We run machining cells where operators spend much of the shift loading and unloading. We need a mobile machine-tending robot: a six-axis collaborative arm on a self-driving base.

1. Arm: 12 kg at the tool flange, gripper included; 1,300 mm reach.
2. Fixtures lie 900 to 1,200 mm above the floor, up to 700 mm ahead of the parked robot.
3. First job: steel flanges, 90 mm across, 8 mm rim, 0.7 kg. It carries at least ten at a time in a 600 × 400 × 120 mm Euro box, loaded to 400 N.
4. Nothing may be bolted to floor or machine. Floors can be wet with coolant.
5. Base and cabinet, with everything fixed to them, pass a 1,000 mm door and turn on the spot in a 1.5 m gangway. Our floor lift takes 350 kg.
6. At least 1 m/s; an 8 hour shift on one charge; recharged within 5 hours, unattended. Our docks are chargers that give up to 30 V and 40 A through two pads 70 mm apart, 50 mm above the floor, at the robot's rear.
7. People work beside it without a fence. It must sense them on all sides, and have an emergency stop at its left, at its right and on a hand-held panel.
8. Arm to IP54, against oil and emulsion; base to IP20.
9. Tool flange to ISO 9409-1-50-4-M6.
10. A handle for pushing it by hand, good for 300 N.
11. Arm and base are to be our own design, with bought components welcome. Any joint's drive must be replaceable at the customer's site with hand tools.
12. 25 a year, priced in the middle of its market.

We have sheet metal, welding and machining in house, and the usual foundries, forges, moulders, extruders, printers, electronics firms and component dealers nearby.

# The design

**1. Shoulder height**
The flange lies 135 mm from the wrist axis and the gripper adds 155. With the tool down, the wrist therefore works 1,190 to 1,490 mm above the floor.
- On a low base, 383 high, the shoulder stands at 548. At the highest fixture the arm then reaches less than 600 mm ahead of the robot.
- On a cabinet deck at 758 it reaches, but a level upper arm, 76 in radius, hits the box, whose rim is at 880.
- A pedestal puts the foot at 940 and the shoulder at 1,105. The upper arm clears the box by 149.

**2. Turning in 1.5 m**
A steered tricycle pivots on its rear axle. With that axle 340 behind the middle of a 965 mm body, the front corners sweep a 1.7 m circle. Two driven wheels at mid-length sweep 1.25 m, scanner guards included. Four casters carry most of the weight.

Six rigid wheels would lift a driven one on a bad floor, so each driven wheel hangs on a sprung arm with 10 mm of travel each way. The spring gives 5.8 N/mm × 45 mm = 261 N. The lever of 390/250 makes that 407 N, and the unit's own weight brings it to about 500 N.

Driving needs about 230 N: 327 kg at 2 % rolling drag and 0.5 m/s². The motors give 2 × 28 N m / 0.1 m = 560 N. Wet tyres grip with about 250 N, at an assumed friction of 0.25. That is close on a guess, so wet floors need gentler starts.

**3. Standing without feet**
Outriggers would cost time at every stop and stand in the gangway. Ballast fails too. With the arm upright, the floor feels an estimated 1.9 times the shoulder's torque, or 665 N m at peak. At the casters' 250 mm lever that needs a 361 kg robot, over the lift's limit.

So the arm controller limits the moment on the floor to 360 N m. Robot and payload weigh 2,815 N, of which the casters bear 1,815. Sideways they hold 1,815 × 0.25 = 454 N m.

About the vertical, the braked wheels hold 2 × 500 × 0.6 × 0.32 = 192 N m dry and 80 wet. A dry floor would bear 125 at the base joint, but any floor here can turn wet, so the controller limits it to 50 everywhere. An emergency stop must end within 1 s, when the pin brakes drop in. With the load 1.4 m out, and the arm's estimated 120 N m at the shoulder, at most 12 × 1.4² + 120 / 9.81 × 1.3 = 39 kg m² swing round. From 120°/s, 50 N m would need 1.6 s to stop them. The base joint's top speed is therefore 60°/s, which takes 0.8 s. A load swung at 0.5 m also pushes sideways with 100 N, 222 mm ahead of the wheels' axle. That makes 72 N m of the 80, so a wet floor must show whether 50 is low enough.

**4. From arm to floor**
A 150 mm square steel column with 5 mm walls stands on two 40 × 40 × 3 cross rails, 122 apart. At 360 N m each of its four bolts puts 1,475 N on a rail, 204 from its end. That is 300 N m on a section of 2,550 mm³, weakened by holes of 11 and 25: about 118 MPa, or 180 at the 550 N m of a brake that drops in at speed, against 235 for S235. That covers yield only; the load reverses as the arm swings from machine to box, so fatigue at the holes and welds has to be worked out before release.

**5. Three joint sizes**
One size would be simpler. But the large reducer weighs 3.3 kg and the small one 0.62, so three large wrists add 8 kg at about 1.2 m. That is 94 N m on a shoulder with some 10 to spare.

| Joint | Needs | Rated / peak | Drive |
|---|---|---|---|
| Base | 50 N m, by limit | 280 / 350 | size 32, 120:1 |
| Shoulder | 12 × 9.81 × 1.3 = 153, plus about 120 for the arm (estimate) | 280 / 350 | same |
| Elbow | 12 × 9.81 × 0.664 = 78, plus about 30 | 140 / 204 | size 25, 100:1 |
| Wrists | 12 × 9.81 × 0.189 = 22, plus own weight | 44 / 54 | size 17, 100:1 |

The large motor gives 3.2 × 120 × 0.8 = 307 N m, so the reducer's 281 sets the rating. The base bearing takes 580 N m of tilt and sees about 270, or 550 when a brake drops in. The 550 is an estimate only 5 % below the limit, so that blow must be calculated. The wrist bearings take 64 and see about 26 from the payload.

**6. Hollow drives, brakes that slip**
Strain wave gears leave the middle free, so a steel tube guards the harness through every joint. Outside cables would snag in a machine.

A solenoid pin catches a star wheel on the rotor. The star slips between sprung linings: 350 N × 0.3 × 2 × 19 mm = 4 N m, or 480 at the large joint, which spares the gear. The price is up to 38° of rotor play once the pin has dropped in. That is 0.3° at the joint, or 7 mm at full reach.

**7. Housings and links**
25 robots need 150 joint housings a year in three sizes. That doesn't pay for die-casting tools, and milling hollow T shapes from solid wastes metal. They are sand-cast in A356 and bored. The link tubes are cast with 4 mm walls. At its waist the upper one sees about 10 MPa at peak torque.

**8. A shift's energy**
420 W for 8 h is 3,360 Wh. A 25.6 V, 150 Ah iron phosphate pack holds 3,840. It feeds the wheels directly, and the arm through a 48 V converter, which keeps the arm's cores thin. An emergency stop cuts the arm's drive supply, while a separate 24 V supply keeps the logic alive.

**9. People and coolant**
A 240° laser looks ahead through a slot in the skin. Two 270° scanners stand on opposite corners of the cabinet. One more looks along each side, and five sensors look back. Stop buttons sit in recesses on both flanks, and the pendant has a third.

The joints have lip seals and foam gaskets. The deck is edged with foam, and a V-ring seals the pedestal's hood round the arm's foot.

**10. Holding a flange**
By friction alone the small gripper would hold little. Steel tips on printed fingers therefore reach 2.3 mm under the rim. A slotted tray in the box holds twelve flanges.

**How it is made**
- Chassis, frame and column: S235 plate and tube, laser-cut or sawn, welded, powder coated.
- Skins and panels: laser-cut sheet, rolled at the corners. Press tools don't pay at 25 a year.
- Motor cases, end shields, flanges and foot: turned 6061.
- Rotor shafts: turned C45 with ground seats.
- Caps, fingers, guards and hanger: sintered PA12.
- Bought: motors, reducers, bearings, encoders, solenoids, scanners, controllers, battery, casters, gear motors, gripper body, pendant.

**Order of assembly**
1. Weld nuts to the flat plates, then weld, drill and coat the chassis.
2. Fit casters, sprung drives, lasers, controllers, battery and skins.
3. Add adapter plate, arm controller, wired backplate and load frame.
4. Fit deck, column, foot and pedestal covers, then the panels.
5. Build each joint on the bench with its leads already through its tube.
6. Join the arm from the foot outward: radial screws, rubber ring over them, plug the leads, close the cap.
7. Fit camera and gripper, calibrate, test the stops.

For service, a joint's cap, drive board and brake solenoid come off, and it is parted at its output seam. Its drive then comes out forwards, and its housing stays on the link.

**Check against the brief**
1. 12 kg at 1,300 mm: about 270 of 280 N m standing still with the tool down. The arm's share of that is an estimate, so it must be weighed first. A load centred 100 mm beyond a level, outstretched flange needs about 285, which the drive gives only briefly. The controller lowers the acceleration there, and also keeps the average torque of a work cycle under the reducer's 281.
2. Fixtures: met, 849 mm ahead of the pendant at 1,200 high.
3. Flanges and box: twelve, met. 400 N on the deck: met, about 10 MPa of 6061-T6's 275. Heavier parts need another gripper.
4. Nothing bolted down: not met yet. The controller's limits suffice only once the buffer is fitted. Forward tipping and wet grip: to be tested.
5. Width 880 mm and turning circle 1.25 m: met. Mass 275 kg is an estimate, or 327 loaded, against the lift's 350: to be weighed, and lightened if it is over.
6. 1.2 m/s: met. 8 h: met by the sum with a new pack, at 88 % of it; loads to be tested. Aged to 80 %, it lasts 7.3 h, so it must grow or be changed sooner. Recharge: met, 150 Ah / 40 A = 3.8 h, or 4.4 h with 160 W of standing loads left on. The contacts lie 70 mm apart and 50 high, as your pads do; unattended docking is to be tested.
7. Sensors on all sides and three stops: fitted; coverage and stopping distance to be tested.
8. Arm IP54: to be tested. Base IP20: not met; it is open below and at the laser slot, 27 mm high, where IP20 must stop a 12.5 mm ball. Sheets must close off the electronics from both; their cooling has to be worked out.
9. Flange: met, four M6 on a 50 mm circle, 31.5 mm pilot, 6 mm pin.
10. Handle: 150 N on each M6 screw into 6 mm stays, which bears over 4,000, met; the bought handle itself to be tested.
11. Drive replacement: possible by layout; with hand tools, to be tested.
12. Price: not costed; quotes are needed before release.

**Trade-offs I accept**
- The arm's full torque can't be used on this base.

Two I don't accept. Joint limits are kept by software, without hard stops, so a miscount could tear the harness: safety-rated limits or real stops must be settled first. And if the battery trips while the arm moves fast, the pin brakes can rock or skid the robot. A capacitor buffer ahead of the arm's safety contactors must power its drives and logic through a ramped stop; its size has to be worked out.

**Next steps**
The model below has neither the buffer nor the sheets yet. All five steps hold up its release.
1. Try the base joint's 50 N m and 60°/s on a wet floor, with the load far out and close in.
2. Size the buffer for the longest stop, then trip the battery at full speed.
3. Fit the sheets and measure their gaps.
4. Weigh the arm. If it puts more than 127 N m on the shoulder, lighten it.
5. Settle the joints' safety-rated limits or hard stops, and calculate the cross rails' fatigue and the brake's blow on the base bearing.

design.py (build123d, millimetres) builds the pieces and their assembly, and ends with product, the parts list, where each made piece names the folder of its shop programs. Its other words: bodies: what moves as one, the first standing still; joins: how the copies of a body hold; joints: a tree, each at 0 in the pose drawn; stops: copies that meet at the end of a range; couples: gears, screws, belts and cables; rolls: how it runs on the floor; springs: their two ends; cables: drawn only; order: each copy with the way it comes from, and how far; show: about six seconds of the product at work; along: threaded on before the wire is fixed; carries: the load of its use; yearly: how many are made in a year; spec: the ratings, loads, sizes and flows of such a product; drives: what moves each axis; tools: tool points with their payload. Part 1 of 6:

FILE: design.py
"""Mobile manipulator for machine tending: a six-axis cobot of 1300 reach and 12 kg payload on a self-navigating base."""

import math
from collections import Counter, defaultdict
from dataclasses import dataclass, replace
from functools import cache

from build123d import *


# ---------------------------------------------------------------- standard sizes
PITCH = {2: 0.4, 2.5: 0.45, 3: 0.5, 4: 0.7, 5: 0.8, 6: 1, 8: 1.25, 10: 1.5, 12: 1.75, 20: 1.5}  # M20 is fine
CLEAR = {2: 2.4, 2.5: 2.9, 3: 3.4, 4: 4.5, 5: 5.5, 6: 6.6, 8: 9, 10: 11, 12: 13.5}
HEAD = {2: 3.8, 2.5: 4.5, 3: 5.5, 4: 7, 5: 8.5, 6: 10, 8: 13, 10: 16}  # ISO 4762
KEY = {2: 1.5, 2.5: 2, 3: 2.5, 4: 3, 5: 4, 6: 5, 8: 6, 10: 8}
NUT = {5: (8, 4.7), 10: (16, 8.4), 12: (18, 10.8)}  # ISO 4032: across flats, height
WELD_NUT = {5: (10, 4, 7, 0.7), 8: (14, 6.5, 10.5, 0.9)}  # DIN 929: across flats, height, hole for its centring collar, height of that
WELD_HOLE = {m: sizes[2] for m, sizes in WELD_NUT.items()}
RIVET_NUT = (9, 5, 12)  # M6 with a small countersunk head, as set: hole, start and end of its thread
CLINCH = (5.4, 7.9, 2)  # self-clinching nut M4: hole, outside, height
SUNK = 2.24  # ISO 10642: head over thread diameter
LEAD = 0.5  # lead-in chamfer of seats and spigots
BREAK = 0.3  # on the cut edges that a hand meets
SLIP = 0.05  # play of a spigot in its socket
PRESS = 0.03  # interference of a press fit
PCB = 1.6


# ---------------------------------------------------------------- joint modules
@dataclass(frozen=True)
class Size:
    """One size of joint module. Its z runs from the output seam to the cap; its neck points along +x."""

    name: str
    r: float  # barrel and neck
    wall: float
    branch: float  # height of the neck's axis
    neck: float  # barrel axis to the neck's end
    top: float  # crown of the cap
    rim: tuple  # heights of the slanted rim, at the back and over the neck
    skirt: tuple  # the same for the step in the cap
    crease: float  # lowest point of the swept crease
    swell: float  # half of the barrel's swell above the crease
    band: float  # width of the seam ring
    grip: float  # how far that ring is stretched on its radius
    socket: tuple  # diameter and depth of the neck's socket
    seam_screw: tuple  # thread, length, count
    cap_screw: tuple  # thread, radius, depth of its notch
    cap_wall: float
    seal: tuple  # bore, outside, width
    cross: tuple  # crossed roller bearing: bore, output ring, outside, width
    out_screw: tuple  # thread, length, count, circle
    gear: tuple  # reducer: pitch diameter, pilot, flange diameter
    gear_z: tuple  # front and back of its flange, end of its pilot
    gear_screw: tuple  # thread, length, count, circle
    case: tuple  # motor case: outside, flange thickness
    motor: tuple  # stator outside, bore, stack, end windings
    ball: tuple  # rotor bearings: bore, outside, width
    preload: float  # newtons of the wave washer on them
    gear_seal: tuple  # between rotor shaft and motor case: bore, outside, width
    journal: float  # rear end of the rotor shaft, which carries the brake's clutch
    clip: tuple  # its retaining ring, DIN 471: groove, thickness, greatest width
    clutch: float  # newtons on the clutch's linings
    solenoid: tuple  # the brake's: length, width and height of its frame, plunger, watts
    spacers: tuple  # under and over the drive board
    tube: tuple  # cable tube: bore, outside
    tube_seal: tuple  # between it and the rotor shaft: bore, outside, width
    tube_ball: tuple  # bearing at its far end: bore, outside, width
    post: float  # thread of the board's posts
    board_r: float
    core: float  # one of the motor's three leads

    out = property(lambda s: s.seal[2] + 1)  # output face of the reducer
    shoulder = property(lambda s: s.gear_z[1] + s.case[1])  # seat of the drive in the housing
    front = property(lambda s: s.gear_z[2] + s.gear_seal[2] + 1.5)  # front rotor bearing; both lie inside the end windings
    stack = property(lambda s: s.front + s.ball[2] + 2)
    shield = property(lambda s: s.stack + s.motor[2] + s.motor[3] + 1 + SHIELD_T)  # back of the end shield
    rear = property(lambda s: s.shield - 2.5 - s.ball[2])  # rear rotor bearing
    case_end = property(lambda s: s.shield - SHIELD_RIM)
    board = property(lambda s: s.shield + s.spacers[0])
    shaft_end = property(lambda s: s.board - READER[2] - READER_GAP)
    pack = property(lambda s: s.board - CLUTCH_PACK)  # the shaft's shoulder under the clutch; it puts the star level with the solenoid's plunger
    plate = property(lambda s: s.board + PCB + s.spacers[1])
    post_r = property(lambda s: (s.case[0] + s.motor[0]) / 4)
    lead_r = property(lambda s: (s.motor[0] + s.motor[1]) / 4)  # where the motor's leads leave
    wave_d = property(lambda s: s.ball[0] - 1)  # front end of the rotor shaft, under the wave generator
    rotor_d = property(lambda s: s.ball[0] + (3 if s.ball[0] > 20 else 2))
    boss_r = property(lambda s: s.ball[1] / 2 + 2)  # round a rotor bearing
    star_r = boss_r
    lining_r = property(lambda s: s.star_r - 3.5)  # the star's root, and the clutch
    rebate_r = property(lambda s: s.r - RING_T)
    tilt = property(lambda s: math.degrees(math.atan((s.rim[1] - s.rim[0]) / (2 * s.r))))


LARGE = Size("Large", r=76, wall=5, branch=85, neck=104, top=181, rim=(117, 168), skirt=(141, 175), crease=26, swell=1.1, band=11, grip=1,
             socket=(140, 18), seam_screw=(4, 12, 18), cap_screw=(3, 66.5, 14), cap_wall=2.5, seal=(125, 140, 7), cross=(30, 104, 138, 24), out_screw=(10, 25, 8, 80),
             gear=(82, 100, 138), gear_z=(44, 56, 61), gear_screw=(6, 60, 12, 125), case=(107, 6), motor=(94, 57, 36, 7), ball=(35, 47, 7), preload=290,
             gear_seal=(35, 42, 4), journal=32, clip=(30.3, 1.5, 3.6), clutch=350, solenoid=(25, 15, 15, 5, 3), spacers=(18, 12),
             tube=(17, 20), tube_seal=(20, 26, 4), tube_ball=(20, 27, 4), post=3, board_r=57, core=2.2)
MEDIUM = Size("Medium", r=60, wall=4.5, branch=74, neck=79, top=156, rim=(108, 142), skirt=(125, 148), crease=22, swell=0.9, band=11, grip=1,
              socket=(108, 15), seam_screw=(4, 12, 12), cap_screw=(3, 51, 10), cap_wall=2.5, seal=(95, 109, 6), cross=(26, 63, 86, 20), out_screw=(8, 20, 8, 42),
              gear=(64, 78, 107), gear_z=(37, 47, 51), gear_screw=(5, 25, 10, 96), case=(83, 5), motor=(70, 45, 26, 6), ball=(30, 42, 7), preload=210,
              gear_seal=(30, 37, 4), journal=28, clip=(26.6, 1.5, 3.2), clutch=250, solenoid=(25, 15, 15, 5, 3), spacers=(18, 12),
              tube=(15, 17), tube_seal=(17, 23, 3), tube_ball=(17, 23, 4), post=3, board_r=45, core=2.2)
SMALL = Size("Small", r=44, wall=4, branch=62, neck=69, top=121, rim=(97, 111), skirt=(105, 115), crease=20, swell=0.6, band=9, grip=0.8,
             socket=(77, 13), seam_screw=(3, 10, 8), cap_screw=(2.5, 36.5, 6), cap_wall=2, seal=(70, 81, 5), cross=(16, 45, 63, 15), out_screw=(5, 16, 6, 27),
             gear=(44, 56, 79), gear_z=(29, 37, 40), gear_screw=(4, 20, 6, 71), case=(60, 5), motor=(50, 30, 13, 5), ball=(20, 27, 4), preload=80,
             gear_seal=(20, 26, 4), journal=18, clip=(17, 1.2, 2.4), clutch=110, solenoid=(20, 11, 10, 4, 1.5), spacers=(16, 12),
             tube=(8.5, 10), tube_seal=(10, 14, 3), tube_ball=(10, 15, 4), post=2.5, board_r=31.5, core=1.4)
FORE_ROOT = replace(SMALL, seam_screw=(3, 10, 12))  # the forearm's root bears 180 N m, and has more screws
SEAM = 1  # running gap between two modules
SEAM_PIN, SEAM_PIN_OUT, SEAM_PIN_IN, SEAM_NOTCH = (2.5, 8), 3, 2.5, 4.5  # clocks a spigot: size, stand-out, from the neck's end; depth of its notch
RING_T = 1.5  # depth of the rebate for a seam ring
FLARE = 7  # blend of the neck along the barrel
GASKET, GASKET_GAP = 2, 1.35  # the foam is squeezed by a third
CAP_ANGLES = (45, 135, 225, 315)
CAP_LUG = 11  # depth of the lugs that take a cap's screws
POST_STUDS, POST_ANGLES = (8, 6), (60, 180, 300)  # spacers under and over the drive board
COUPLER, COUPLER_UP, COUPLER_ANGLE = (4, 16), 8, POST_ANGLES[2]  # in the camera's cable: diameter and length, height on its clip, arm of the cable plate
DISH = 3  # floor of the output flange, below the seam
SHIELD_T, SHIELD_RIM, LEAD_HOLE = 5.5, 3, 6.5
BRAKE_ANGLE, BRAKE_FOOT, BRAKE_STROKE, STAR_T, STAR_TEETH = 112, 1.5, 3, 2, 6
# The brake's star slips between two sprung linings, at 4, 2.5 and 0.7 N m. That is 480, 250 and 70 N m at the joint: over its peak torque, under what its gear bears.
CLUTCH_PACK, THRUST_T, LINING_T, CLIP_Z, JOURNAL_FLAT = 13.5, 1, 0.5, 8, 0.6  # heights are from the shaft's shoulder
STAR_Z = THRUST_T + LINING_T
READER, READER_ANGLE, READER_GAP, TUBE_FLAT = (4, 6, 2), 180, 0.5, (0.3, 7)  # read head; depth and length of the flat under the absolute ring's screw
SEAT = 0.012  # the front rotor bearing is that much tight in its seat (N7), the rear one that much loose (H7)
WASHER, WASHER_FREE = 1.4, 2.7  # fitted and free height of the nested wave washer behind the rear one
RIB = 0.3  # holds a rubber bush in its hole


@dataclass(frozen=True)
class Connector:
    """A header on a drive board with its keyed plug in it. No plug fits a header of another kind."""

    what: str
    size: tuple  # along its rows, across them, high
    pitch: float
    rows: int
    poles: int  # in a row
    latch: float = 0
    core: float = 0


CONNECTORS = {
    "Power connector": Connector("Mini-Fit Plus 2 x 4, 9 A a contact", (18, 9.6, 20), 4.2, 2, 4, latch=3.5, core=1.8),  # cores of 1 mm2
    "Wrist connector": Connector("Micro-Fit 2 x 2, 7 A a contact", (6.9, 8, 17.5), 3, 2, 2, latch=2.5, core=1.6),  # cores of 0.75 mm2
    "Motor connector": Connector("MR30 1 x 3, 15 A, 30 A peak", (11.8, 5.8, 17), 3.5, 1, 3),
    "Bus connector": Connector("JST XH 1 x 4, 3 A", (12.4, 5.8, 10), 2.5, 1, 4, core=3),  # one sheath
    "Brake connector": Connector("JST PH 1 x 2, 2 A", (5.9, 4.5, 8), 2, 1, 2, core=1.4)}
MOTOR_PIN_HOLE = 1.7
SOCKETS = {  # on a drive board: share of its radius, angle, turn of its rows from the radius
    "motor": (0.63, -32, 0), "neck power": (0.72, 5, 90), "neck bus": (0.62, 38, 0), "tube power": (0.72, 90, 90), "tube bus": (0.72, 128, 0), "brake": (0.72, 156, 0)}

ARM_Y, MOUNT_Z, SHOULDER_UP = -222, 940, 165
UPPER_ARM, FOREARM = 636, 532  # with the wrist's 132 they give the reach
ELBOW_SIDE, ELBOW_OUT = 65, 78  # elbow bend: from its seam to the forearm's axis, and along that
POSE = {"base": 77, "shoulder": 28, "elbow": 90, "wrist 1": -52, "wrist 2": -6, "wrist 3": 0}
UPPER_TUBE = UPPER_ARM - LARGE.neck - MEDIUM.neck
FORE_TUBE = FOREARM - ELBOW_OUT - SMALL.neck
UPPER_WAIST = ((0, LARGE.r), (225, 57), (UPPER_TUBE, MEDIUM.r))  # along and radius: one end, the narrowest place, the other end
FORE_WAIST = ((0, SMALL.r), (185, 40), (FORE_TUBE, SMALL.r))
TUBE_WALL = 4
FOOT_H = SHOULDER_UP - LARGE.branch - SEAM
FOOT_D, FOOT_T, FOOT_CIRCLE, DOWEL = 190, 14, 172, 6  # four M10 and two dowels
INLET_Z, INLET_THREAD, INLET_FACE, ARM_CABLE_X = 38, 20, (30, 2), 106  # the arm's connector in the foot's wall; its cable drops beside the column
END_L, END_WALL, LIGHT_H, TOOL_Z = 55, 6, 6, 72  # end module, from its seam
TOOL_D, TOOL_CIRCLE, TOOL_PILOT = 63, 50, 31.5  # ISO 9409-1-50-4-M6
CAMERA_OUT, CAMERA_W, CAMERA_Z = 75, 58, (27, 115)
CAMERA_SCREWS, CAMERA_LEAD_Z, LIGHT_LEAD, INTERFACE_Z = (20, 43), 33, 34, 41
SOCKET_ANGLE, SOCKET_Z = 129, 33
PORT_D, PORT_FACE, PORT_FLANGE = 8, (13, 0.8), 12  # thread, spot face and flange of the tool socket and the buttons
PORT_CORD, PORT_GROOVE = 1, (1.3, 0.75)  # O-ring under that flange; width and depth of its groove
SOCKET_PITCH, TEACH_PITCH = 0.5, 0.75  # fine threads of an M8 panel socket and of an 8 mm push button
TEACH_ANGLES = (50, 72, 94)  # buttons for hand guiding, teaching a point and the camera
ADAPTER_T, GRIPPER_D, GRIPPER_L, JAW_Z = 12, 65, 55, 68
FINGER_OUT, FINGER_KNEE, FINGER_L, TIP_D, TIP_L, STROKE = 46, 38, 60, 8, 15, 7
JAW_STUB, FINGER_SCREWS, FINGER_SEAT = 20, (6.5, 16.5), 18
TIP_SHANK, TIP_FLAT = (5, 14), 0.7
TIP_SEAT, TIP_LIP = (40, 8.4, 2.5), 2  # hollow for a rim of 8: diameter, height and depth

# ---------------------------------------------------------------- base
HALF_W, HALF_L, BASE_H = 360, 482.5, 383
NOSE, CORNER_ANGLE, CORNER_R = 205, 35, 70  # half width of the front face, slant and radius of the corners
FLANK = HALF_L - (HALF_W - NOSE) * math.tan(math.radians(CORNER_ANGLE))
SKIN, SKIRT_Z, SLOT_Z, SLOT_END = 2, 40, (178, 205), -134
SKIN_TOP = BASE_H - 0.5
NOTCH = (143, 118, 72)  # half widths at the skirt and at its top, height
COVER_Y, COVER_R, COVER_Z = 223, 480, 205  # curved seam of the side cover: reach, radius, height of its widest place
FRONT_SCREW_X, FRONT_SCREW_Z = 173, (148, 234, 275)
SKIN_SCREWS = ((220, 60), (240, 159), (240, 230), (217, 362))  # y, z
COVER_SCREWS = ((181, 60), (177, 362))
DISC_Z, DISC_R, DISC_H, DISC_FACE, DISC_CIRCLE = 213, 107, 12, 92, 197
DISC_BOARD = (72, 94.5)  # radii
STOP_AT, STOP_POCKET, STOP_DEEP = (-180, 286), (54, 78), 8
PLATE, FLOOR_Z, BAY, TOP_T = 5, 128, 185, 6  # chassis
WALL_X, WALL_T, TRAY_Z, TRAY_Y = 214, 6, 165, (-180, 100)
FRAME_X, FRAME_Y = HALF_W - SKIN - PLATE, HALF_L - SKIN - PLATE
END_FRAME, SIDE_FRAME = 182, 255  # half lengths
WHEEL_R, WHEEL_W, TRACK, HUB_R = 100, 50, 640, 80
# The swing arm's pivot lies low and far ahead, so that only a quarter of the traction lifts the chassis; the wheel rises and falls by 10.
SWING_X, SWING_T, PIVOT_Y, PIVOT_Z, GUIDE_Y, SWING = 258, 20, -250, 60, 85, 2.4
AXLE_D, AXLE_L, MOTOR_PILOT, MOTOR_CIRCLE = 20, 66, 50, 70
END_WASHER_D, END_WASHER_T = 34, 6  # it bridges the hub's bore under the wheel screw's full preload
PIN_D, PIVOT_PIN, GUIDE_PIN = 16, 80, 60  # shoulder screws, ISO 7379
BUSH, BUSH_FLANGE = (22, 16), (28, 3)  # outside and length
SLEEVE, SLEEVE_FLANGE, SLEEVE_CIRCLE, SWING_PLAY = (30, 66), (52, 10), 42, 0.3  # the two bushes lie at its ends
SLEEVE_X = WALL_X + WALL_T + SWING_PLAY + BUSH_FLANGE[1]
LUG_X = SLEEVE_X + SLEEVE[1] + BUSH_FLANGE[1] + SWING_PLAY
APRON_Y = PIVOT_Y - 25  # front of the walls, where they reach through the floor
# The floor feels up to 1.9 times the shoulder's torque, with the arm upright. About the vertical, the braked wheels hold 190 N m on a dry floor and 80 on a wet one.
# The robot has no outriggers, so the arm controller's safety limits keep the moment on the floor under 360 N m and the base joint's torque under 50,
# in stops too, which are ramped. Only a brake that falls in at speed, when the battery trips, can still rock or skid it; it does not overturn.
SPRING_Y, SPRING_Z, SPRING_D, SPRING_WIRE, SPRING_COILS, SPRING_L, SPRING_FREE = 140, 112, 34, 3.5, 9, 90, 135
CASTER_AT = {-1: (275, -347), 1: (290, 337)}  # front and rear: as far out as they can swivel inside the skirts and past the pivots
CASTER_R, CASTER_TRAIL, CASTER_HOLES, CASTER_RIB = 40, 25, (60, 60), (105, 26)
LASER_Y, LASER_BACK, LASER_SCREWS = -410, -357, (70, 60, 260)  # pitch across, pitch up, height
LOW_LASER_Y = -435
CONTACTS_Y, CONTACTS_PITCH, CONTACTS_FLANGE = 400, 310, 10  # it backs onto its dock, whose tongue comes in through the rear notch
REAR_SENSOR_X, REAR_SENSOR_Z = 150, 95
FLOOR_HOLE_X, REAR_HOLE, TRAY_HOLE, DISC_LEAD_Z = 110, (170, 330), (150, -25), 296  # ways for cables
BATTERY, BATTERY_END, BATTERY_PLUG = (250, 335, 220), 445, (60, 325)
BATTERY_GUIDE, BATTERY_FLARE = (40, 30), (42, 20)  # height and length of its stop; length and angle of its lead-in
DOOR, DOOR_Z = (324, 254), 245
MAIN_SWITCH_Z, OPERATOR_HOLE = 280, 22.5  # 22 mm panel hole, IEC 60947-5-1
NAVIGATOR, NAVIGATOR_AT = (200, 160, 70), (0, -40)
AMPLIFIER, AMPLIFIER_AT = (130, 40, 80), (95, 72)  # they stand on edge

# ---------------------------------------------------------------- cabinet
DECK_Z, DECK_T, PANEL, ADAPTER = 758, 6, 1.5, 8
PANEL_Z = (BASE_H + 1, DECK_Z)
SEAM_Y = (-283, 257)
MID_Y = sum(SEAM_Y) / 2
SEAM_SCREW, PANEL_SCREW_Z, STAY_X = 17, (413, 570, 725), 163
TUBE, POST_W, TUBE_T, STRIP = 40, 60, 3, 6  # load frame
RAIL_X = HALF_W - PANEL - TUBE / 2
RAIL_L = SEAM_Y[1] - SEAM_Y[0] - POST_W
FRAME_Z = (BASE_H + ADAPTER, DECK_Z - DECK_T)
RAIL_BOLTS = (-180, 90, 200)  # along the bottom rail
CROSS_Y = (SEAM_Y[0], 2 * ARM_Y - SEAM_Y[0], SEAM_Y[1])
DECK_SCREW_X, COLUMN_BOLT_X, FOOT_SCREW = 306, 115, 26
DECK_PLUGS, DECK_PLUG_D = (660, 574), 18
CORNER_SHIFT = -12  # of the fittings along the slanted face
LAMP, LAMP_Z = (92, 24), 726
KNOCKOUT, KNOCKOUT_Z, SPARE_HOLES = (82, 36), (435, 621), (46, 36)  # the upper one only where no scanner is; two holes over each
GUARD_W, GUARD_OUT, GUARD_Z, GUARD_BACK = 150, 112, (562, 712), 5
GUARD_SCREWS = ((54, 652), (25, 595))
SCANNER_Z, SCANNER_OUT, SCANNER_EARS = 574, 62, (60, 28, 50)  # ears: half pitch across, pitch up, stand-off
SIDE_SCANNER_Z, SIDE_GUARD, SIDE_GUARD_SCREWS = 443, (92, 98), (76, 80)
HANGER, HANGER_Z, HANGER_SCREW = (118, 36), 623, 48
PENDANT, PENDANT_Y, PENDANT_Z, PENDANT_GLASS = (312, 24, 242), -580, 476, (272, 158, -10)
LOOP_D, LOOP_Y = 18, -505
PENDANT_GRIP, WIND = (190, 150, 45), 6  # its lead is wound round the grip, that far off it
HANDLE_OUT, HANDLE_H, HANDLE_SEAT = 46, 32, 17
FAN_Z, FAN_PITCH, FILTER_T = 640, 105, 8
HATCH, HATCH_Z, HATCH_LAP = (280, 150), 480, 16  # in front of the fuses
BUTTON_X, ANTENNA_X, CONTROLS_Z = (88, 124), -105, 680  # on and off, brake release; at the rear
TOTE, TOTE_Y, TOTE_FOOT, TOTE_PLATE = (600, 400, 120), 190, 14, 2  # Euro box
TOTE_SCREWS, LOCATOR_L, LOCATOR_SCREW = (303, (5, 165, 325)), 30, 9
CONTROLLER, CONTROLLER_Y = (400, 220, 210), -243  # between the adapter plate's two windows
CONTROLLER_SOCKET = (219, -190, 520)  # mouth of the arm's socket, which looks down
BACKPLATE_Y, BACKPLATE, DIN_Z, DIN_L, DIN_SCREW = 110, (560, 36, 3), (500, 645), 500, 240  # width, flanges and thickness
BETWEEN_Z, OVER_Z = sum(DIN_Z) / 2, 724  # where cables pass the backplate
BACKPLATE_WINDOWS = ((-122, BETWEEN_Z, 164, 36), (128, BETWEEN_Z, 128, 36), (-76, OVER_Z, 256, 26))  # x, z, width, height
CABLE_HOLE, PANEL_HOLE, GLAND_D = 40, 16, 32
DECK_SEAL = 5  # width of the foam tape round the deck's edge
SCANNER_LEAD_Z, SIDE_LEAD_UP, SIDE_SCANNER_SCREW = SCANNER_Z + 45, 15, 25

# ---------------------------------------------------------------- pedestal
WEDGE_X, WEDGE_Y, WEDGE_Z, WEDGE_LEAN, WEDGE_T = 171, (-465, -122), (768, 1005), 24, 2
WEDGE_SIDE_SCREWS = ((-233, 984), (-233, 789), (-386, 892), (-140, 893))
RIB_W, RIB_SCREW, LUG_W = 70, 20, 30
FOOT_SEAL, FOOT_SEAL_GRIP, LAP_STRIP = (8.5, 10.5), 0.8, (42, 24)  # V-ring under the hood: height and fitted width, and its stretch; strip under the hood's seam
ARM_CABLE, SCREEN_CABLE = 14, 5
COLUMN, COLUMN_T, ARM_PLATE, ARM_PLATE_T = 150, 5, 192, 20
SCREEN, SCREEN_UP, SCREEN_CUT, SCREEN_GLASS = (300, 190, 6), 127, (268, 168), (206, 122)
SCREEN_LIGHT, SCREEN_LIGHT_X = (34, 5), 125
SCREEN_SCREWS = (284, 130)

UP, DOWN = (Align.CENTER, Align.CENTER, Align.MIN), (Align.CENTER, Align.CENTER, Align.MAX)
CUT = Mode.SUBTRACT
SIDES = (1, -1)


# ---------------------------------------------------------------- shared features
def cos(angle):
    return math.cos(math.radians(angle))


def sin(angle):
    return math.sin(math.radians(angle))


def polar(r, angle, z=0, aside=0):
    return Vector(r * cos(angle) - aside * sin(angle), r * sin(angle) + aside * cos(angle), z)


def facing(at, z, x=None):
    """A place whose z points the given way."""
    return Location(Plane(origin=at, z_dir=z, x_dir=x))


def circle_of(d, count, z=0, start=0):
    return [Rot(0, 0, start + 360 * k / count) * Pos(d / 2, 0, z) for k in range(count)]


def grid_of(x, y, z=0):
    return [Pos(i * x / 2, j * y / 2, z) for i in SIDES for j in SIDES]


def radial(r, z, count):
    """Places round a cylinder, looking outward."""
    return [Rot(0, 0, 360 * (k + 0.5) / count) * facing((r, 0, z), (1, 0, 0), (0, 0, 1)) for k in range(count)]


def flipped(places):
    return [at * Rot(180, 0, 0) for at in places]


def section(*corners):
    """Half a section to be revolved about z. A corner is radius, height and, if it has one, its chamfer."""
    points = []
    for k, (r, z, *size) in enumerate(corners):
        here = Vector(r, z)
        beside = [Vector(corners[i % len(corners)][:2]) for i in (k - 1, k + 1)]
        points += [here + (other - here).normalized() * size[0] for other in beside] if size else [here]
    return Plane.XZ * Face(Wire.make_polygon(points))


def ring(bore, outside, z0, z1):
    return section((bore / 2, z0), (outside / 2, z0), (outside / 2, z1), (bore / 2, z1))


def drilled(places, d, depth):
    with Locations(*places):
        Cylinder(d / 2, depth, align=DOWN, mode=CUT)


def tapped(places, m, depth, past=2.5):
    """Blind tapped holes, drilled `past` pitches deeper."""
    drilled(places, m, depth)
    drilled(places, m - PITCH[m], depth + past * PITCH[m])


def countersunk(places, m, depth, below=0):
    """Holes for countersunk screws whose heads lie `below` the face."""
    drilled(places, CLEAR[m], depth)
    mouth = SUNK * m / 2 + below + 0.1
    with Locations(*[at * Pos(0, 0, 0.1) for at in places]):
        Cone(CLEAR[m] / 2, mouth, mouth - CLEAR[m] / 2, align=DOWN, mode=CUT)


def block(x, y, z, corner=0, mode=Mode.ADD):
    """A block between the given limits, its upright edges rounded if a radius is given."""
    box = Solid.make_box(x[1] - x[0], y[1] - y[0], z[1] - z[0], Plane((x[0], y[0], z[0])))
    add(box.fillet(corner, box.edges().filter_by(Axis.Z)) if corner else box, mode=mode)


def break_outline(part, axis, *ends):
    """Chamfers a flat piece's outline on its first (0) or last (-1) face along an axis."""
    faces = part.faces().sort_by(axis)
    chamfer([edge for end in ends for edge in faces[end].outer_wire().edges()], BREAK)


def about(size, middle=0):
    return middle - size / 2, middle + size / 2


def rounded(*corners):
    """A flat outline. A corner is x, y and, if it has one, its radius."""
    face = Face(Wire.make_polygon([c[:2] for c in corners]))
    for x, y, *r in corners:
        if r:
            face = face.fillet_2d(r[0], [face.vertices().sort_by_distance((x, y, 0))[0]])
    return face if face.normal_at().Z > 0 else -face


# ---------------------------------------------------------------- joint housings and caps
def slant(s, heights, lift=0):
    """The plane through a rim or step that rises from the back of the barrel to its neck."""
    return Plane(origin=(0, 0, sum(heights) / 2 + lift), x_dir=(2 * s.r, 0, heights[1] - heights[0]), z_dir=(heights[0] - heights[1], 0, 2 * s.r))


def neck_end(s):
    """The end of the neck, looking outward."""
    return facing((s.neck, 0, s.branch), (1, 0, 0), (0, 0, 1))


def hoop(point, count=36):
    return Wire([Edge.make_spline([Vector(point(360 * k / count)) for k in range(count)], periodic=True, parameters=list(range(count + 1)))])


@cache
def housing_skin(s, stock=0):
    """The barrel, swelling above a swept crease, and the neck that flows out of it."""
    def crease(a):
        back = abs(a - 180) / 180
        return s.crease + (s.branch + 6 - s.crease) * sin(min(back * 150, 90)) ** 1.7

    def blend(a, t):
        side = sin(a) * (1 + cos(a) ** 2 / 3)
        root = s.r - 0.3
        turn = math.degrees(math.asin(side * sin(82)))
        start = Vector(s.neck - s.band, s.r * sin(a), s.branch + s.r * cos(a))
        end = Vector(root * cos(turn), root * sin(turn), s.branch + (s.r + FLARE) * cos(a))
        corner = Vector(max(root * (1 - sin(a) * sin(turn)) / cos(turn), end.X + 0.25 * (start.X - end.X) * sin(a) ** 4), start.Y, start.Z)
        return start * (1 - t) ** 2 + corner * 2 * t * (1 - t) + end * t ** 2

    plain = [hoop(lambda a: (s.r * cos(a), s.r * sin(a), z(a))) for z in (lambda a: -stock, lambda a: crease(a) - 3)]
    swollen = [hoop(lambda a: ((s.r + s.swell) * cos(a) - s.swell, (s.r + s.swell) * sin(a), z(a))) for z in (crease, lambda a: s.top)]
    rings = [hoop(lambda a: blend(a, k / 6)) for k in range(7)]
    buried = hoop(lambda a: (0, s.r / 2 * sin(a), s.branch + s.r / 2 * cos(a)))
    faces = [Face(rings[0]), *Shell.make_loft(rings).faces(), *Shell.make_loft([rings[-1], buried], ruled=True).faces(), Face(buried)]
    with BuildPart() as skin:
        add(Solid.make_loft(plain + swollen, ruled=True))
        add(Solid(Shell(faces)).fix())
        split(bisect_by=slant(s, s.rim, stock), keep=Keep.BOTTOM)
    return skin.part


def lugs(s):
    """Seats of the cap's four pillars."""
    r = s.cap_screw[1]
    return [Pos(r * cos(a), r * sin(a), round(sum(s.rim) / 2 + r * cos(a) * (s.rim[1] - s.rim[0]) / (2 * s.r) - 4)) for a in CAP_ANGLES]


def ledge(s):
    """Top of the ring in the barrel that the drive is screwed to."""
    return s.shoulder + s.gear_screw[0] * 2 + 1


@cache
def housing_room(s, stock=0):
    """What the core leaves hollow: the barrel with its ring and lugs, and the neck."""
    inner, bore, way = s.r - s.wall, s.gear[2] / 2 + SLIP - stock, s.case[0] / 2 + 2
    floor = s.neck - s.socket[1]
    with BuildPart() as room:
        with Locations(facing((0, 0, s.branch), (1, 0, 0))):
            Cylinder(inner - 1, floor - 6, align=UP)
        revolve(ring(0, 2 * s.r - 2, 0, ledge(s)), Axis.Z, mode=CUT)
        block((-1, 0.6 * s.r), about(2 * s.r), (0, ledge(s)), mode=CUT)
        seat = (bore, s.shoulder - stock, 2) if stock else (bore, s.shoulder)
        revolve(Plane.XZ * rounded((0, -stock), (bore, -stock), seat, (way, s.shoulder - stock), (way, ledge(s)), (inner, ledge(s), 2), (inner, s.top), (0, s.top)), Axis.Z)
        with Locations(neck_end(s)):
            Cylinder(s.socket[0] / 2 - 4, s.socket[1] + 7, align=DOWN)
        for lug in lugs(s):
            x, y, z = lug.position
            w = s.cap_screw[0] + 1.25
            block(about(2 * w, x), sorted((y - math.copysign(w, y), y + math.copysign(s.r / 4, y))), (z - CAP_LUG, z + 1.6), corner=w - 0.5, mode=CUT)
    return room.part


def seam_holes(s):
    """The radial screws of a seam, from the end of a neck that looks along +z."""
    return radial(s.rebate_r, -s.band / 2, s.seam_screw[2])


def seam_pin(s):
    """The top of a spigot's clocking pin, from the same end."""
    return facing((s.socket[0] / 2 + SEAM_PIN_OUT, 0, -SEAM_PIN_IN), (1, 0, 0))


def socket(s, end):
    """Cuts the socket, its clocking notch, the rebate for the seam ring and the holes of its screws into a neck."""
    d, deep = s.socket
    revolve(end * section((0, 0), (d / 2 + LEAD, 0), (d / 2, -LEAD), (d / 2, -deep), (0, -deep)), Axis(end), mode=CUT)
    revolve(end * ring(2 * s.rebate_r, 2 * s.r + 6, -s.band, 0), Axis(end), mode=CUT)
    with Locations(end * Pos(d / 2, 0, 0)):
        Box(s.r / 2, SEAM_PIN[0] + SLIP, SEAM_NOTCH, align=DOWN, mode=CUT)
    countersunk([end * at for at in seam_holes(s)], s.seam_screw[0], 6)


def spigot_holes(s, end, pin_depth):
    """Taps a spigot for the screws of the neck that ends at `end`, and reams it for its pin."""
    drilled([end * at for at in seam_holes(s)], s.seam_screw[0], s.seam_screw[1] + 6)
    drilled([end * seam_pin(s)], SEAM_PIN[0], SEAM_PIN_OUT + pin_depth)


def gear_screws(s, z):
    return circle_of(s.gear_screw[3], s.gear_screw[2], z, 180 / s.gear_screw[2])


def gear_seat(s):
    """Where the heads of the reducer's screws bear."""
    return ledge(s) - s.gear_screw[1] if s.cross[2] == s.gear[2] else s.gear_z[0]


def out_screws(s, z):
    return circle_of(s.out_screw[3], s.out_screw[2], z)


@cache
def make_housing(s):
    with BuildPart() as part:
        add(housing_skin(s))
        with Locations(neck_end(s)):
            Cylinder(s.rebate_r, s.band, align=DOWN)
        add(housing_room(s), mode=CUT)
        revolve(section((0, 0), (s.seal[1] / 2 + LEAD, 0), (s.seal[1] / 2, LEAD), (s.seal[1] / 2, s.seal[2]), (0, s.seal[2])), Axis.Z, mode=CUT)
        socket(s, neck_end(s))
        drilled(flipped(gear_screws(s, s.shoulder)), s.gear_screw[0], ledge(s) - s.shoulder)
        with Locations(*lugs(s)):
            Cylinder(2 * s.cap_screw[0] - 1, 12, align=UP, mode=CUT)
        tapped(lugs(s), s.cap_screw[0], 7.5)
    return part.part


def cap_screw_length(s, lug):
    return next(n for n in (60, 55, 50, 45, 40, 35, 30, 25, 20, 16, 12, 10, 8) if n <= s.top - s.cap_screw[2] - lug.position.Z + 7)


def cap_seat(s, lug):
    """Where a cap screw bears: as near the depth of its notch as a stock length allows."""
    return lug * Pos(0, 0, cap_screw_length(s, lug) - 6)


@cache
def make_cap(s):
    """A flat crown with four notches, a tapered flank, and a skirt that is cut on the slant."""
    r, m = s.r + s.swell, s.cap_screw[0]
    low, crown = s.rim[0] - 5, r - 5
    axis = Axis((-s.swell, 0, 0), (0, 0, 1))
    with BuildPart() as part:
        with Locations((-s.swell, 0, low)):
            Cylinder(r, s.top - low, align=UP)
        split(bisect_by=slant(s, s.skirt), keep=Keep.BOTTOM)
        revolve(Pos(-s.swell, 0, 0) * (Plane.XZ * rounded((0, low), (r - 0.8, low), (r - 0.8, s.skirt[0]), (crown, s.top, 2), (0, s.top))), axis)
        revolve(Pos(-s.swell, 0, 0) * section((0, low), (r - 4, low), (r - 4, s.skirt[0]), (crown - s.cap_wall, s.top - s.cap_wall), (0, s.top - s.cap_wall)), axis, mode=CUT)
        split(bisect_by=slant(s, s.rim, GASKET_GAP), keep=Keep.TOP)
        for lug in lugs(s):
            seat = cap_seat(s, lug)
            with Locations(lug):
                Cylinder(m + 1.2, seat.position.Z - lug.position.Z, align=UP)
            with Locations(seat * Pos(0, 0, -2) * Rot(0, 0, math.degrees(math.atan2(lug.position.Y, lug.position.X))) * Pos(-1.5, 0, 0)):
                Cylinder(m + 3.2, s.top - seat.position.Z + 1, align=UP)
        for angle, lug in zip(CAP_ANGLES, lugs(s)):
            w = HEAD[m] / 2 + 0.75
            extrude(cap_seat(s, lug) * Rot(0, 0, angle) * rounded((-w, -w, w - 0.2), (15, -w), (15, w), (-w, w, w - 0.2)), s.top, mode=CUT)
        drilled([cap_seat(s, lug) for lug in lugs(s)], CLEAR[m], s.top)
    return part.part


@cache
def make_cap_gasket(s):
    with BuildPart() as part:
        with BuildSketch():
            Ellipse((s.r - 0.2) / cos(s.tilt), s.r - 0.2)
            Ellipse((s.r - 3.2) / cos(s.tilt), s.r - 3.2, mode=CUT)
        extrude(amount=GASKET)
    return part.part


@cache
def make_seam_ring(s):
    """Drawn slack, as it is cut; stretched on, it stands proud by its grip."""
    with BuildPart() as part:
        revolve(ring(2 * (s.rebate_r - s.grip), 2 * s.r, -s.band, 0), Axis.Z)
    return part.part


# ---------------------------------------------------------------- inside a joint
@cache
def make_output_flange(s):
    """A dish: its rim is the spigot for the next link, its back carries the seal and the reducer's pilot."""
    rim, end = (s.socket[0] - SLIP) / 2, -SEAM - s.socket[1]
    dish, pilot, seat = s.rebate_r - s.seam_screw[1] - 4, (s.cross[0] - SLIP) / 2, (s.tube[1] - PRESS) / 2
    with BuildPart() as part:
        revolve(section((s.tube[1] / 2, -DISH, LEAD), (dish, -DISH), (dish, end), (rim, end, LEAD), (rim, -SEAM), (s.seal[0] / 2, -SEAM), (s.seal[0] / 2, s.out, 0.8), (pilot, s.out),
                        (pilot, s.out + 4, LEAD), (seat, s.out + 4, LEAD), (seat, 0), (s.tube[0] / 2, 0), (s.tube[0] / 2, -1), (s.tube[1] / 2, -1)), Axis.Z)
        drilled(out_screws(s, s.out), CLEAR[s.out_screw[0]], s.out + DISH)
        spigot_holes(s, Pos(0, 0, -SEAM), 6)
    return part.part


def tube_end(s):
    return s.board + PCB + 8.5


@cache
def make_cable_tube(s, stock=0):
    """Guards the harness from the rotor, and turns the absolute encoder. It is pressed into the output flange, and runs in a seal and a bearing
    at the two ends of the rotor shaft. `stock` is left a side for grinding."""
    bore, r, end = s.tube[0] / 2, s.tube[1] / 2, tube_end(s)
    with BuildPart() as part:
        revolve(section((bore, 0), (r + stock, 0, 0.3 + stock), (r + stock, end, 0.3 + stock), (bore, end)), Axis.Z)
        block((-2 * r, TUBE_FLAT[0] - r), about(2 * r), (end - TUBE_FLAT[1], end), mode=CUT)
    return part.part


def race(s):
    """The V of the crossed rollers: radius, height and half width."""
    return s.cross[1] / 2, s.out + 1 + s.cross[3] / 2, s.cross[3] / 5


@cache
def make_output_ring(s):
    r, z, v = race(s)
    with BuildPart() as part:
        revolve(section((s.cross[0] / 2, s.out, LEAD), (r, s.out), (r, z - v), (r + v, z), (r, z + v), (r, s.out + s.cross[3]), (s.cross[0] / 2, s.out + s.cross[3])), Axis.Z)
        drilled(flipped(out_screws(s, s.out)), s.out_screw[0], s.cross[3] - 4)
    return part.part


@cache
def make_output_bearing(s):
    """The large one is as wide as the reducer's flange, and the reducer's screws pass through it."""
    r, z, v = race(s)
    r, cup, m = r + 0.03, s.gear[0] / 2 + 2, s.gear_screw[0]
    end = s.out + s.cross[3] + math.copysign(0.5, r - cup)
    with BuildPart() as part:
        revolve(section((r, s.out + 1.5), (s.cross[2] / 2, s.out + 1.5, LEAD), (s.cross[2] / 2, s.gear_z[0]), (cup, s.gear_z[0]), (cup, end), (r, end), (r, z + v), (r + v, z), (r, z - v)), Axis.Z)
        if gear_seat(s) < s.gear_z[0]:
            drilled(gear_screws(s, s.gear_z[0]), CLEAR[m], s.gear_z[0])
            drilled(gear_screws(s, gear_seat(s)), HEAD[m] + 1, gear_seat(s))
    return part.part


@cache
def make_circular_spline(s):
    (pitch, pilot, flange), (z0, z1, z2) = s.gear, s.gear_z
    with BuildPart() as part:
        revolve(section((pitch / 2 + 0.1, z0), (flange / 2, z0), (flange / 2, z1), ((pilot - SLIP) / 2, z1), ((pilot - SLIP) / 2, z2, LEAD), (pitch / 2 + 0.1, z2)), Axis.Z)
        drilled(gear_screws(s, z1), CLEAR[s.gear_screw[0]], z1 - z0)
    return part.part


@cache
def make_flexspline(s):
    r, z = s.gear[0] / 2, s.out + s.cross[3]
    with BuildPart() as part:
        revolve(section((s.cross[0] / 2, z), (r, z, 1), (r, s.gear_z[2] - 1), (r - 0.8, s.gear_z[2] - 1), (r - 0.8, z + 1, 0.5), (0.7 * r, z + 1), (0.7 * r, z + 4), (s.cross[0] / 2, z + 4)), Axis.Z)
    return part.part


def puller_holes(s):
    return flipped(circle_of((s.wave_d + s.gear[0]) / 2 - 2, 2, s.gear_z[0]))


@cache
def make_wave_generator(s):
    """Comes loose with its reducer. It is pressed on first, and has two threads to draw it off by."""
    r, z0, z1 = s.gear[0] / 2 - 0.85, s.gear_z[0], s.gear_z[2] - 1
    with BuildPart() as part:
        revolve(section((s.wave_d / 2, z0), (r, z0, LEAD), (r, z1), (s.wave_d / 2, z1, LEAD)), Axis.Z)
        drilled(puller_holes(s), s.gear_screw[0], z1 - z0)
    return part.part


def posts(s, z):
    return [Rot(0, 0, a) * Pos(s.post_r, 0, z) for a in POST_ANGLES]


@cache
def make_motor_case(s, grooved=True):
    """The groove round its bearing's boss takes the end windings."""
    (outside, _), (stator, *_), seat, seal = s.case, s.motor, (s.ball[1] - SEAT) / 2, s.gear_seal[1] / 2
    z0, bottom, flange, wall = s.gear_z[1], s.gear_z[2] + 0.5, s.gear[2] / 2, s.front + s.ball[2]
    with BuildPart() as part:
        revolve(section((seal, bottom, LEAD), (s.gear[1] / 2, bottom), (s.gear[1] / 2, z0, LEAD), (flange, z0), (flange, s.shoulder, LEAD), (outside / 2, s.shoulder), (outside / 2, s.case_end, LEAD),
                        (stator / 2, s.case_end, LEAD), (stator / 2, s.stack), (stator / 2 - 1.5, s.stack), (stator / 2 - 1.5, wall), (seat, wall, LEAD), (seat, s.front),
                        (seal - 0.75, s.front), (seal - 0.75, s.front - 1), (seal, s.front - 1)), Axis.Z)
        if grooved:
            revolve(ring(2 * s.boss_r, stator - 3, s.stack - s.motor[3] - 1, wall), Axis.Z, mode=CUT)
        drilled(gear_screws(s, s.shoulder), CLEAR[s.gear_screw[0]], s.case[1])
        tapped(posts(s, s.case_end), s.post, 8)
    return part.part


@cache
def make_stator(s):
    outside, bore, stack, ends = s.motor
    with BuildPart() as part:
        revolve(ring(bore, outside - SLIP, s.stack, s.stack + stack), Axis.Z)
        revolve(ring(bore + 3, outside - 5, s.stack - ends, s.stack + stack + ends), Axis.Z)
    return part.part


@cache
def make_rotor(s):
    with BuildPart() as part:
        revolve(ring(s.rotor_d + SLIP, s.motor[1] - 1, s.stack, s.stack + s.motor[2]), Axis.Z)
    return part.part

@cache
def make_rotor_shaft(s, stock=0):
    """Two flats on its journal drive the clutch's washers and the motor's encoder. `stock` is left a side on the seats, for grinding."""
    bore, seat, body, tip, journal = s.tube[1] / 2 + 0.5, s.ball[0] / 2 + stock, s.rotor_d / 2, (s.wave_d + PRESS) / 2 + stock, s.journal / 2
    z0, wave, wall, clutch, z1 = s.gear_z[0], s.gear_z[2] - 1, s.front + s.ball[2], s.pack, s.shaft_end
    seal, ball = s.tube_seal[1] / 2, (s.tube_ball[1] - SEAT) / 2 - stock
    with BuildPart() as part:
        revolve(section((seal, z0, 0.3), (tip, z0, LEAD), (tip, wave), (seat, wave, 0.2), (seat, wall), (body, wall), (body, wall + 0.5), (body + 1.5, wall + 0.5), (body + 1.5, s.stack), (body, s.stack),
                        (body, s.rear, 0.3), (seat, s.rear), (seat, clutch, 0.3), (journal, clutch), (journal, z1, 0.3), (ball, z1, 0.3), (ball, z1 - s.tube_ball[2]), (ball - 1 + stock, z1 - s.tube_ball[2]),
                        (ball - 1 + stock, z1 - s.tube_ball[2] - 0.5), (bore, z1 - s.tube_ball[2] - 0.5), (bore, z0 + s.tube_seal[2]), (seal, z0 + s.tube_seal[2])), Axis.Z)
        revolve(ring(s.clip[0], s.journal + 1, s.pack + CLIP_Z - s.clip[1] - 0.1, s.pack + CLIP_Z), Axis.Z, mode=CUT)
        for side in SIDES:
            block(sorted((side * (journal - JOURNAL_FLAT), side * s.journal)), about(s.journal), (clutch, z1), mode=CUT)
    return part.part


def ball_race(ball, play=0):
    bore, outside, width = ball
    r, middle, ridge = (bore + 0.32 * (outside - bore)) / 2 + play, width / 2, (outside - bore) / 8
    return [(r, 0), (r, middle - ridge), (r + ridge, middle), (r, middle + ridge), (r, width)]


@cache
def make_bearing_inner_ring(ball):
    with BuildPart() as part:
        revolve(section((ball[0] / 2, 0), *ball_race(ball), (ball[0] / 2, ball[2])), Axis.Z)
    return part.part


@cache
def make_bearing_outer_ring(ball):
    with BuildPart() as part:
        revolve(section((ball[1] / 2, 0, 0.2), (ball[1] / 2, ball[2], 0.2), *ball_race(ball, 0.03)[::-1]), Axis.Z)
    return part.part


@cache
def make_shaft_seal(seal):
    """Keeps the reducer's grease from motor, brake and encoders; its lip looks to z = 0."""
    bore, outside, width = seal[0] / 2, seal[1] / 2, seal[2]
    with BuildPart() as part:
        revolve(section((bore + 0.4, width), (outside, width, 0.2), (outside, 0), (outside - 0.7, 0), (outside - 0.7, width - 1), (bore + 0.9, width - 1),
                        (bore + 0.7, 0.5), (bore, 0.5), (bore, 1.2), (bore + 0.4, 1.8)), Axis.Z)
    return part.part


@cache
def make_wave_washer(s):
    """Preloads both rotor bearings, and takes up the tolerances of case, shaft and shield.
    It keeps the rotor on its seat when a braking reducer pushes the wave generator out of its cup."""
    with BuildPart() as part:
        revolve(ring(s.ball[1] - 4, s.ball[1] - 0.4, 0, WASHER), Axis.Z)
    return part.part


def brake_screws(s, z):
    return [Rot(0, 0, BRAKE_ANGLE) * Pos(s.star_r + 5, side * (s.solenoid[1] / 2 + s.post + 0.5), z) for side in SIDES]


def lead_hole(s):
    return Pos(polar(s.lead_r, SOCKETS["motor"][1], s.shield))


@cache
def make_end_shield(s):
    seat, pilot, lip, inner = (s.ball[1] + SEAT) / 2, (s.motor[0] - SLIP) / 2, s.rear + s.ball[2] + WASHER, s.shield - SHIELD_T
    with BuildPart() as part:
        revolve(section((seat, s.rear, LEAD), (s.boss_r, s.rear), (s.boss_r, inner), (pilot, inner, LEAD), (pilot, s.case_end), (s.case[0] / 2, s.case_end), (s.case[0] / 2, s.shield, 0.3),
                        (seat - 2, s.shield), (seat - 2, lip), (seat, lip)), Axis.Z)
        drilled(posts(s, s.shield), CLEAR[s.post], SHIELD_T)
        drilled([lead_hole(s)], LEAD_HOLE, SHIELD_T)
        drilled(brake_screws(s, s.shield), s.post, SHIELD_T)
    return part.part


@cache
def make_brake_star(s, stock=0):
    """Turns freely on the journal but for the linings' grip. `stock` is left a side in its bore."""
    with BuildPart() as part:
        with BuildSketch():
            Circle(s.lining_r)
            with PolarLocations(s.star_r - 2.3, STAR_TEETH, start_angle=BRAKE_ANGLE + 180 / STAR_TEETH):
                RectangleRounded(4, 4, 0.5)
            Circle(s.journal / 2 + SLIP - stock, mode=CUT)
        extrude(amount=STAR_T)
    return part.part


@cache
def make_thrust_washer(s):
    with BuildPart() as part:
        with BuildSketch(mode=Mode.PRIVATE) as bore:
            Circle(s.journal / 2 + 0.1)
            Rectangle(s.journal - 2 * JOURNAL_FLAT + 0.2, 2 * s.journal, mode=Mode.INTERSECT)
        Cylinder(s.lining_r, THRUST_T, align=UP)
        extrude(bore.sketch, THRUST_T, mode=CUT)
    return part.part


@cache
def make_friction_washer(s):
    with BuildPart() as part:
        revolve(ring(s.journal + 0.2, 2 * s.lining_r, 0, LINING_T), Axis.Z)
    return part.part


CLUTCH_SPRING_Z, CLUTCH_SPRING_FREE = STAR_Z + STAR_T + LINING_T + THRUST_T, 3.5


def clutch_spring_height(s):
    return CLIP_Z - s.clip[1] - CLUTCH_SPRING_Z


@cache
def make_clutch_spring(s):
    with BuildPart() as part:
        revolve(ring(s.journal + 0.4, s.journal + 5, 0, clutch_spring_height(s)), Axis.Z)
    return part.part


@cache
def make_retaining_ring(s):
    groove, thick, wide = s.clip
    with BuildPart() as part:
        with BuildSketch():
            with Locations((0, -wide / 4)):
                Circle(groove / 2 + 3 * wide / 4)
            with Locations([(side * 3, groove / 2 + 1.5) for side in SIDES]):
                Circle(1.9)
                Circle(0.9, mode=CUT)
            Circle(groove / 2, mode=CUT)
            Rectangle(2.5, groove, align=(Align.CENTER, Align.MIN), mode=CUT)
        extrude(amount=-thick)
    return part.part


def pin_axis(s):
    """On the middle of the solenoid's coil."""
    return facing((s.star_r + 0.5, 0, s.solenoid[2] / 2), (1, 0, 0))


def plunger(s, play=0, stroke=0):
    r, end = s.solenoid[3] / 2 + play, 0.6 * s.solenoid[0]
    return section((0, 0), (r, 0, 0.3), (r, end - 2 - stroke), (r + 0.5, end - 2 - stroke), (r + 0.5, end), (0, end))


@cache
def make_brake_pin(s):
    """Drawn pulled back against the pole piece; without current its spring pushes it between the star's teeth."""
    with BuildPart() as part:
        revolve(pin_axis(s) * plunger(s), Axis(pin_axis(s)))
    return part.part


@cache
def make_brake_solenoid(s):
    long, wide, high = s.solenoid[:3]
    with BuildPart() as part:
        block((s.star_r + 1, s.star_r + 1 + long), about(wide), (0, high), corner=1)
        block((s.star_r + 1.5, s.star_r + 8.5), about(wide + 2 * s.post + 8), (0, BRAKE_FOOT), corner=3)
        revolve(pin_axis(s) * plunger(s, 0.03, BRAKE_STROKE), Axis(pin_axis(s)), mode=CUT)
        drilled([Rot(0, 0, -BRAKE_ANGLE) * at for at in brake_screws(s, BRAKE_FOOT)], CLEAR[s.post], BRAKE_FOOT)
    return part.part


RING_SCREW = (2, 5)


def motor_ring_screw(s, up=0):
    """The top of the set screw that holds the motor's encoder ring on a flat of the journal."""
    return facing((s.journal / 2 - JOURNAL_FLAT + RING_SCREW[1] + up, 0, (s.pack + CLIP_Z + s.shaft_end) / 2), (1, 0, 0))


@cache
def make_motor_encoder_ring(s):
    """Lies on the retaining ring, which sets its gap to the read head."""
    with BuildPart() as part:
        revolve(ring(s.journal + SLIP, 2 * s.star_r - 1, s.pack + CLIP_Z, s.shaft_end), Axis.Z)
        drilled([motor_ring_screw(s, 5)], RING_SCREW[0], RING_SCREW[1] + 5)
    return part.part


def ring_screw(s, up=0):
    """The top of the set screw that holds the absolute encoder's ring on the tube's flat."""
    return facing((TUBE_FLAT[0] - s.tube[1] / 2 - RING_SCREW[1] - up, 0, tube_end(s) - 1.5), (-1, 0, 0))


@cache
def make_joint_encoder_ring(s):
    """Its lip and the tube's flat give it the same gap and angle again after the board is changed."""
    bore, r, end = (s.tube[1] + SLIP) / 2, s.tube[1] / 2 + 5.5, tube_end(s)
    z = s.board + PCB + READER[2] + READER_GAP
    with BuildPart() as part:
        revolve(section((bore, z, 0.3), (r, z), (r, end + 0.5), (s.tube[0] / 2, end + 0.5), (s.tube[0] / 2, end), (bore, end)), Axis.Z)
        drilled([ring_screw(s, 1)], RING_SCREW[0], RING_SCREW[1] + 1)
    return part.part


def readers(s):
    """The read heads under and on the board, which look at the motor's ring and at the joint's."""
    turn = Rot(0, 0, READER_ANGLE)
    return turn * Pos(s.star_r - 3, 0, s.board) * Rot(180, 0, 0), turn * Pos(s.tube[1] / 2 + 4, 0, s.board + PCB)


@cache
def make_encoder_reader():
    with BuildPart() as part:
        Box(*READER, align=UP)
    return part.part


def connector_kind(s, which):
    """The 48 V rail is heavy as far as the elbow's board, where a fuse parts the wrists from it."""
    if which.endswith("power"):
        return "Power connector" if s is LARGE or (s, which) == (MEDIUM, "neck power") else "Wrist connector"
    return which.split()[-1].capitalize() + " connector"


def board_socket(s, which):
    share, angle, turn = SOCKETS[which]
    return Pos(polar(share * s.board_r, angle, s.board + PCB)) * Rot(0, 0, angle + turn)


@cache
def make_connector(kind):
    """Its pins are left out."""
    plug = CONNECTORS[kind]
    long, wide, high = plug.size
    with BuildPart() as part:
        block(about(long), about(wide), (0, high), corner=0.5)
        if plug.latch:
            block(about(3.5), (-wide / 2 - plug.latch, 0), (0.4 * high, high - 1))
    return part.part


@cache
def make_drive_board(s):
    with BuildPart() as part:
        with BuildSketch():
            Circle(s.board_r)
            Circle(s.tube[1] / 2 + 1, mode=CUT)
        extrude(amount=PCB)
        drilled(posts(s, PCB), s.post + 0.2, PCB)
        drilled([board_socket(s, "motor") * Pos(k * CONNECTORS["Motor connector"].pitch, 0, -s.board) for k in (-1, 0, 1)], MOTOR_PIN_HOLE, PCB)
    return part.part


@cache
def make_cable_plate(s):
    """Three arms and a ring that the harness is tied to."""
    with BuildPart() as part:
        with BuildSketch():
            Circle(s.tube[1] / 2 + 5)
            for angle in POST_ANGLES:
                with Locations(Rot(0, 0, angle) * Pos(s.post_r / 2, 0)):
                    SlotCenterToCenter(s.post_r, 7)
            Circle(s.tube[1] / 2, mode=CUT)
        extrude(amount=1)
        drilled(posts(s, 1), CLEAR[s.post], 1)
    return part.part


def coupler_place(s):
    return Rot(0, 0, COUPLER_ANGLE) * Pos(s.tube[1] / 2 + 12.5, 0, s.plate + 1)


@cache
def make_coax_coupler():
    """Plug and jack, mated along x, in their clip. Either passes the smallest cable tube."""
    with BuildPart() as part:
        block(about(8), about(6), (0, COUPLER_UP + 1), corner=1)
        with Locations(facing((0, 0, COUPLER_UP), (1, 0, 0))):
            Cylinder(COUPLER[0] / 2, COUPLER[1])
    return part.part


def bush(bore, hole, length):
    """Rubber that lines a hole which a cable passes. Its flange lies on z = 0; its rib lies behind a sheet, or grips in a longer hole."""
    r = hole / 2
    with BuildPart() as part:
        revolve(section((bore / 2, -length), (r - 0.1, -length), (r + RIB, 0.9 - length), (r, 1 - length), (r, 0), (r + 1, 0), (r + 1, 1, 0.4), (bore / 2, 1)), Axis.Z)
    return part.part


@cache
def make_cable_bush(s):
    return bush(s.tube[1] - 2, s.tube[1], 2)


@cache
def make_lead_bush():
    return bush(5, LEAD_HOLE, SHIELD_T)


@cache
def make_lip_seal(s):
    bore, outside, width = s.seal
    with BuildPart() as part:
        revolve(section((bore / 2 + 0.5, 0), (outside / 2, 0), (outside / 2, width), (outside / 2 - 1.5, width), (outside / 2 - 1.5, 1.5), (bore / 2 + 1.8, 1.5),
                        (bore / 2 + 1.8, width - 1), (bore / 2, width - 1), (bore / 2, width - 2), (bore / 2 + 0.5, width - 3)), Axis.Z)
    return part.part


def spacer(m, length, stud):
    """A hexagon spacer with a stud below and a tapped hole above."""
    with BuildPart() as part:
        with BuildSketch():
            RegularPolygon(m * 0.85, 6, major_radius=False, rotation=30)
        extrude(amount=length)
        Cylinder(m / 2, stud, align=DOWN)
        drilled([Pos(0, 0, length)], m, 7)
    return part.part


@cache
def make_board_post(s):
    return spacer(s.post, s.spacers[0], POST_STUDS[0])


@cache
def make_plate_post(s):
    return spacer(s.post, s.spacers[1], POST_STUDS[1])


# ---------------------------------------------------------------- foot and links
INLET = facing((LARGE.r - INLET_FACE[1], 0, INLET_Z), (1, 0, 0), (0, 0, -1))
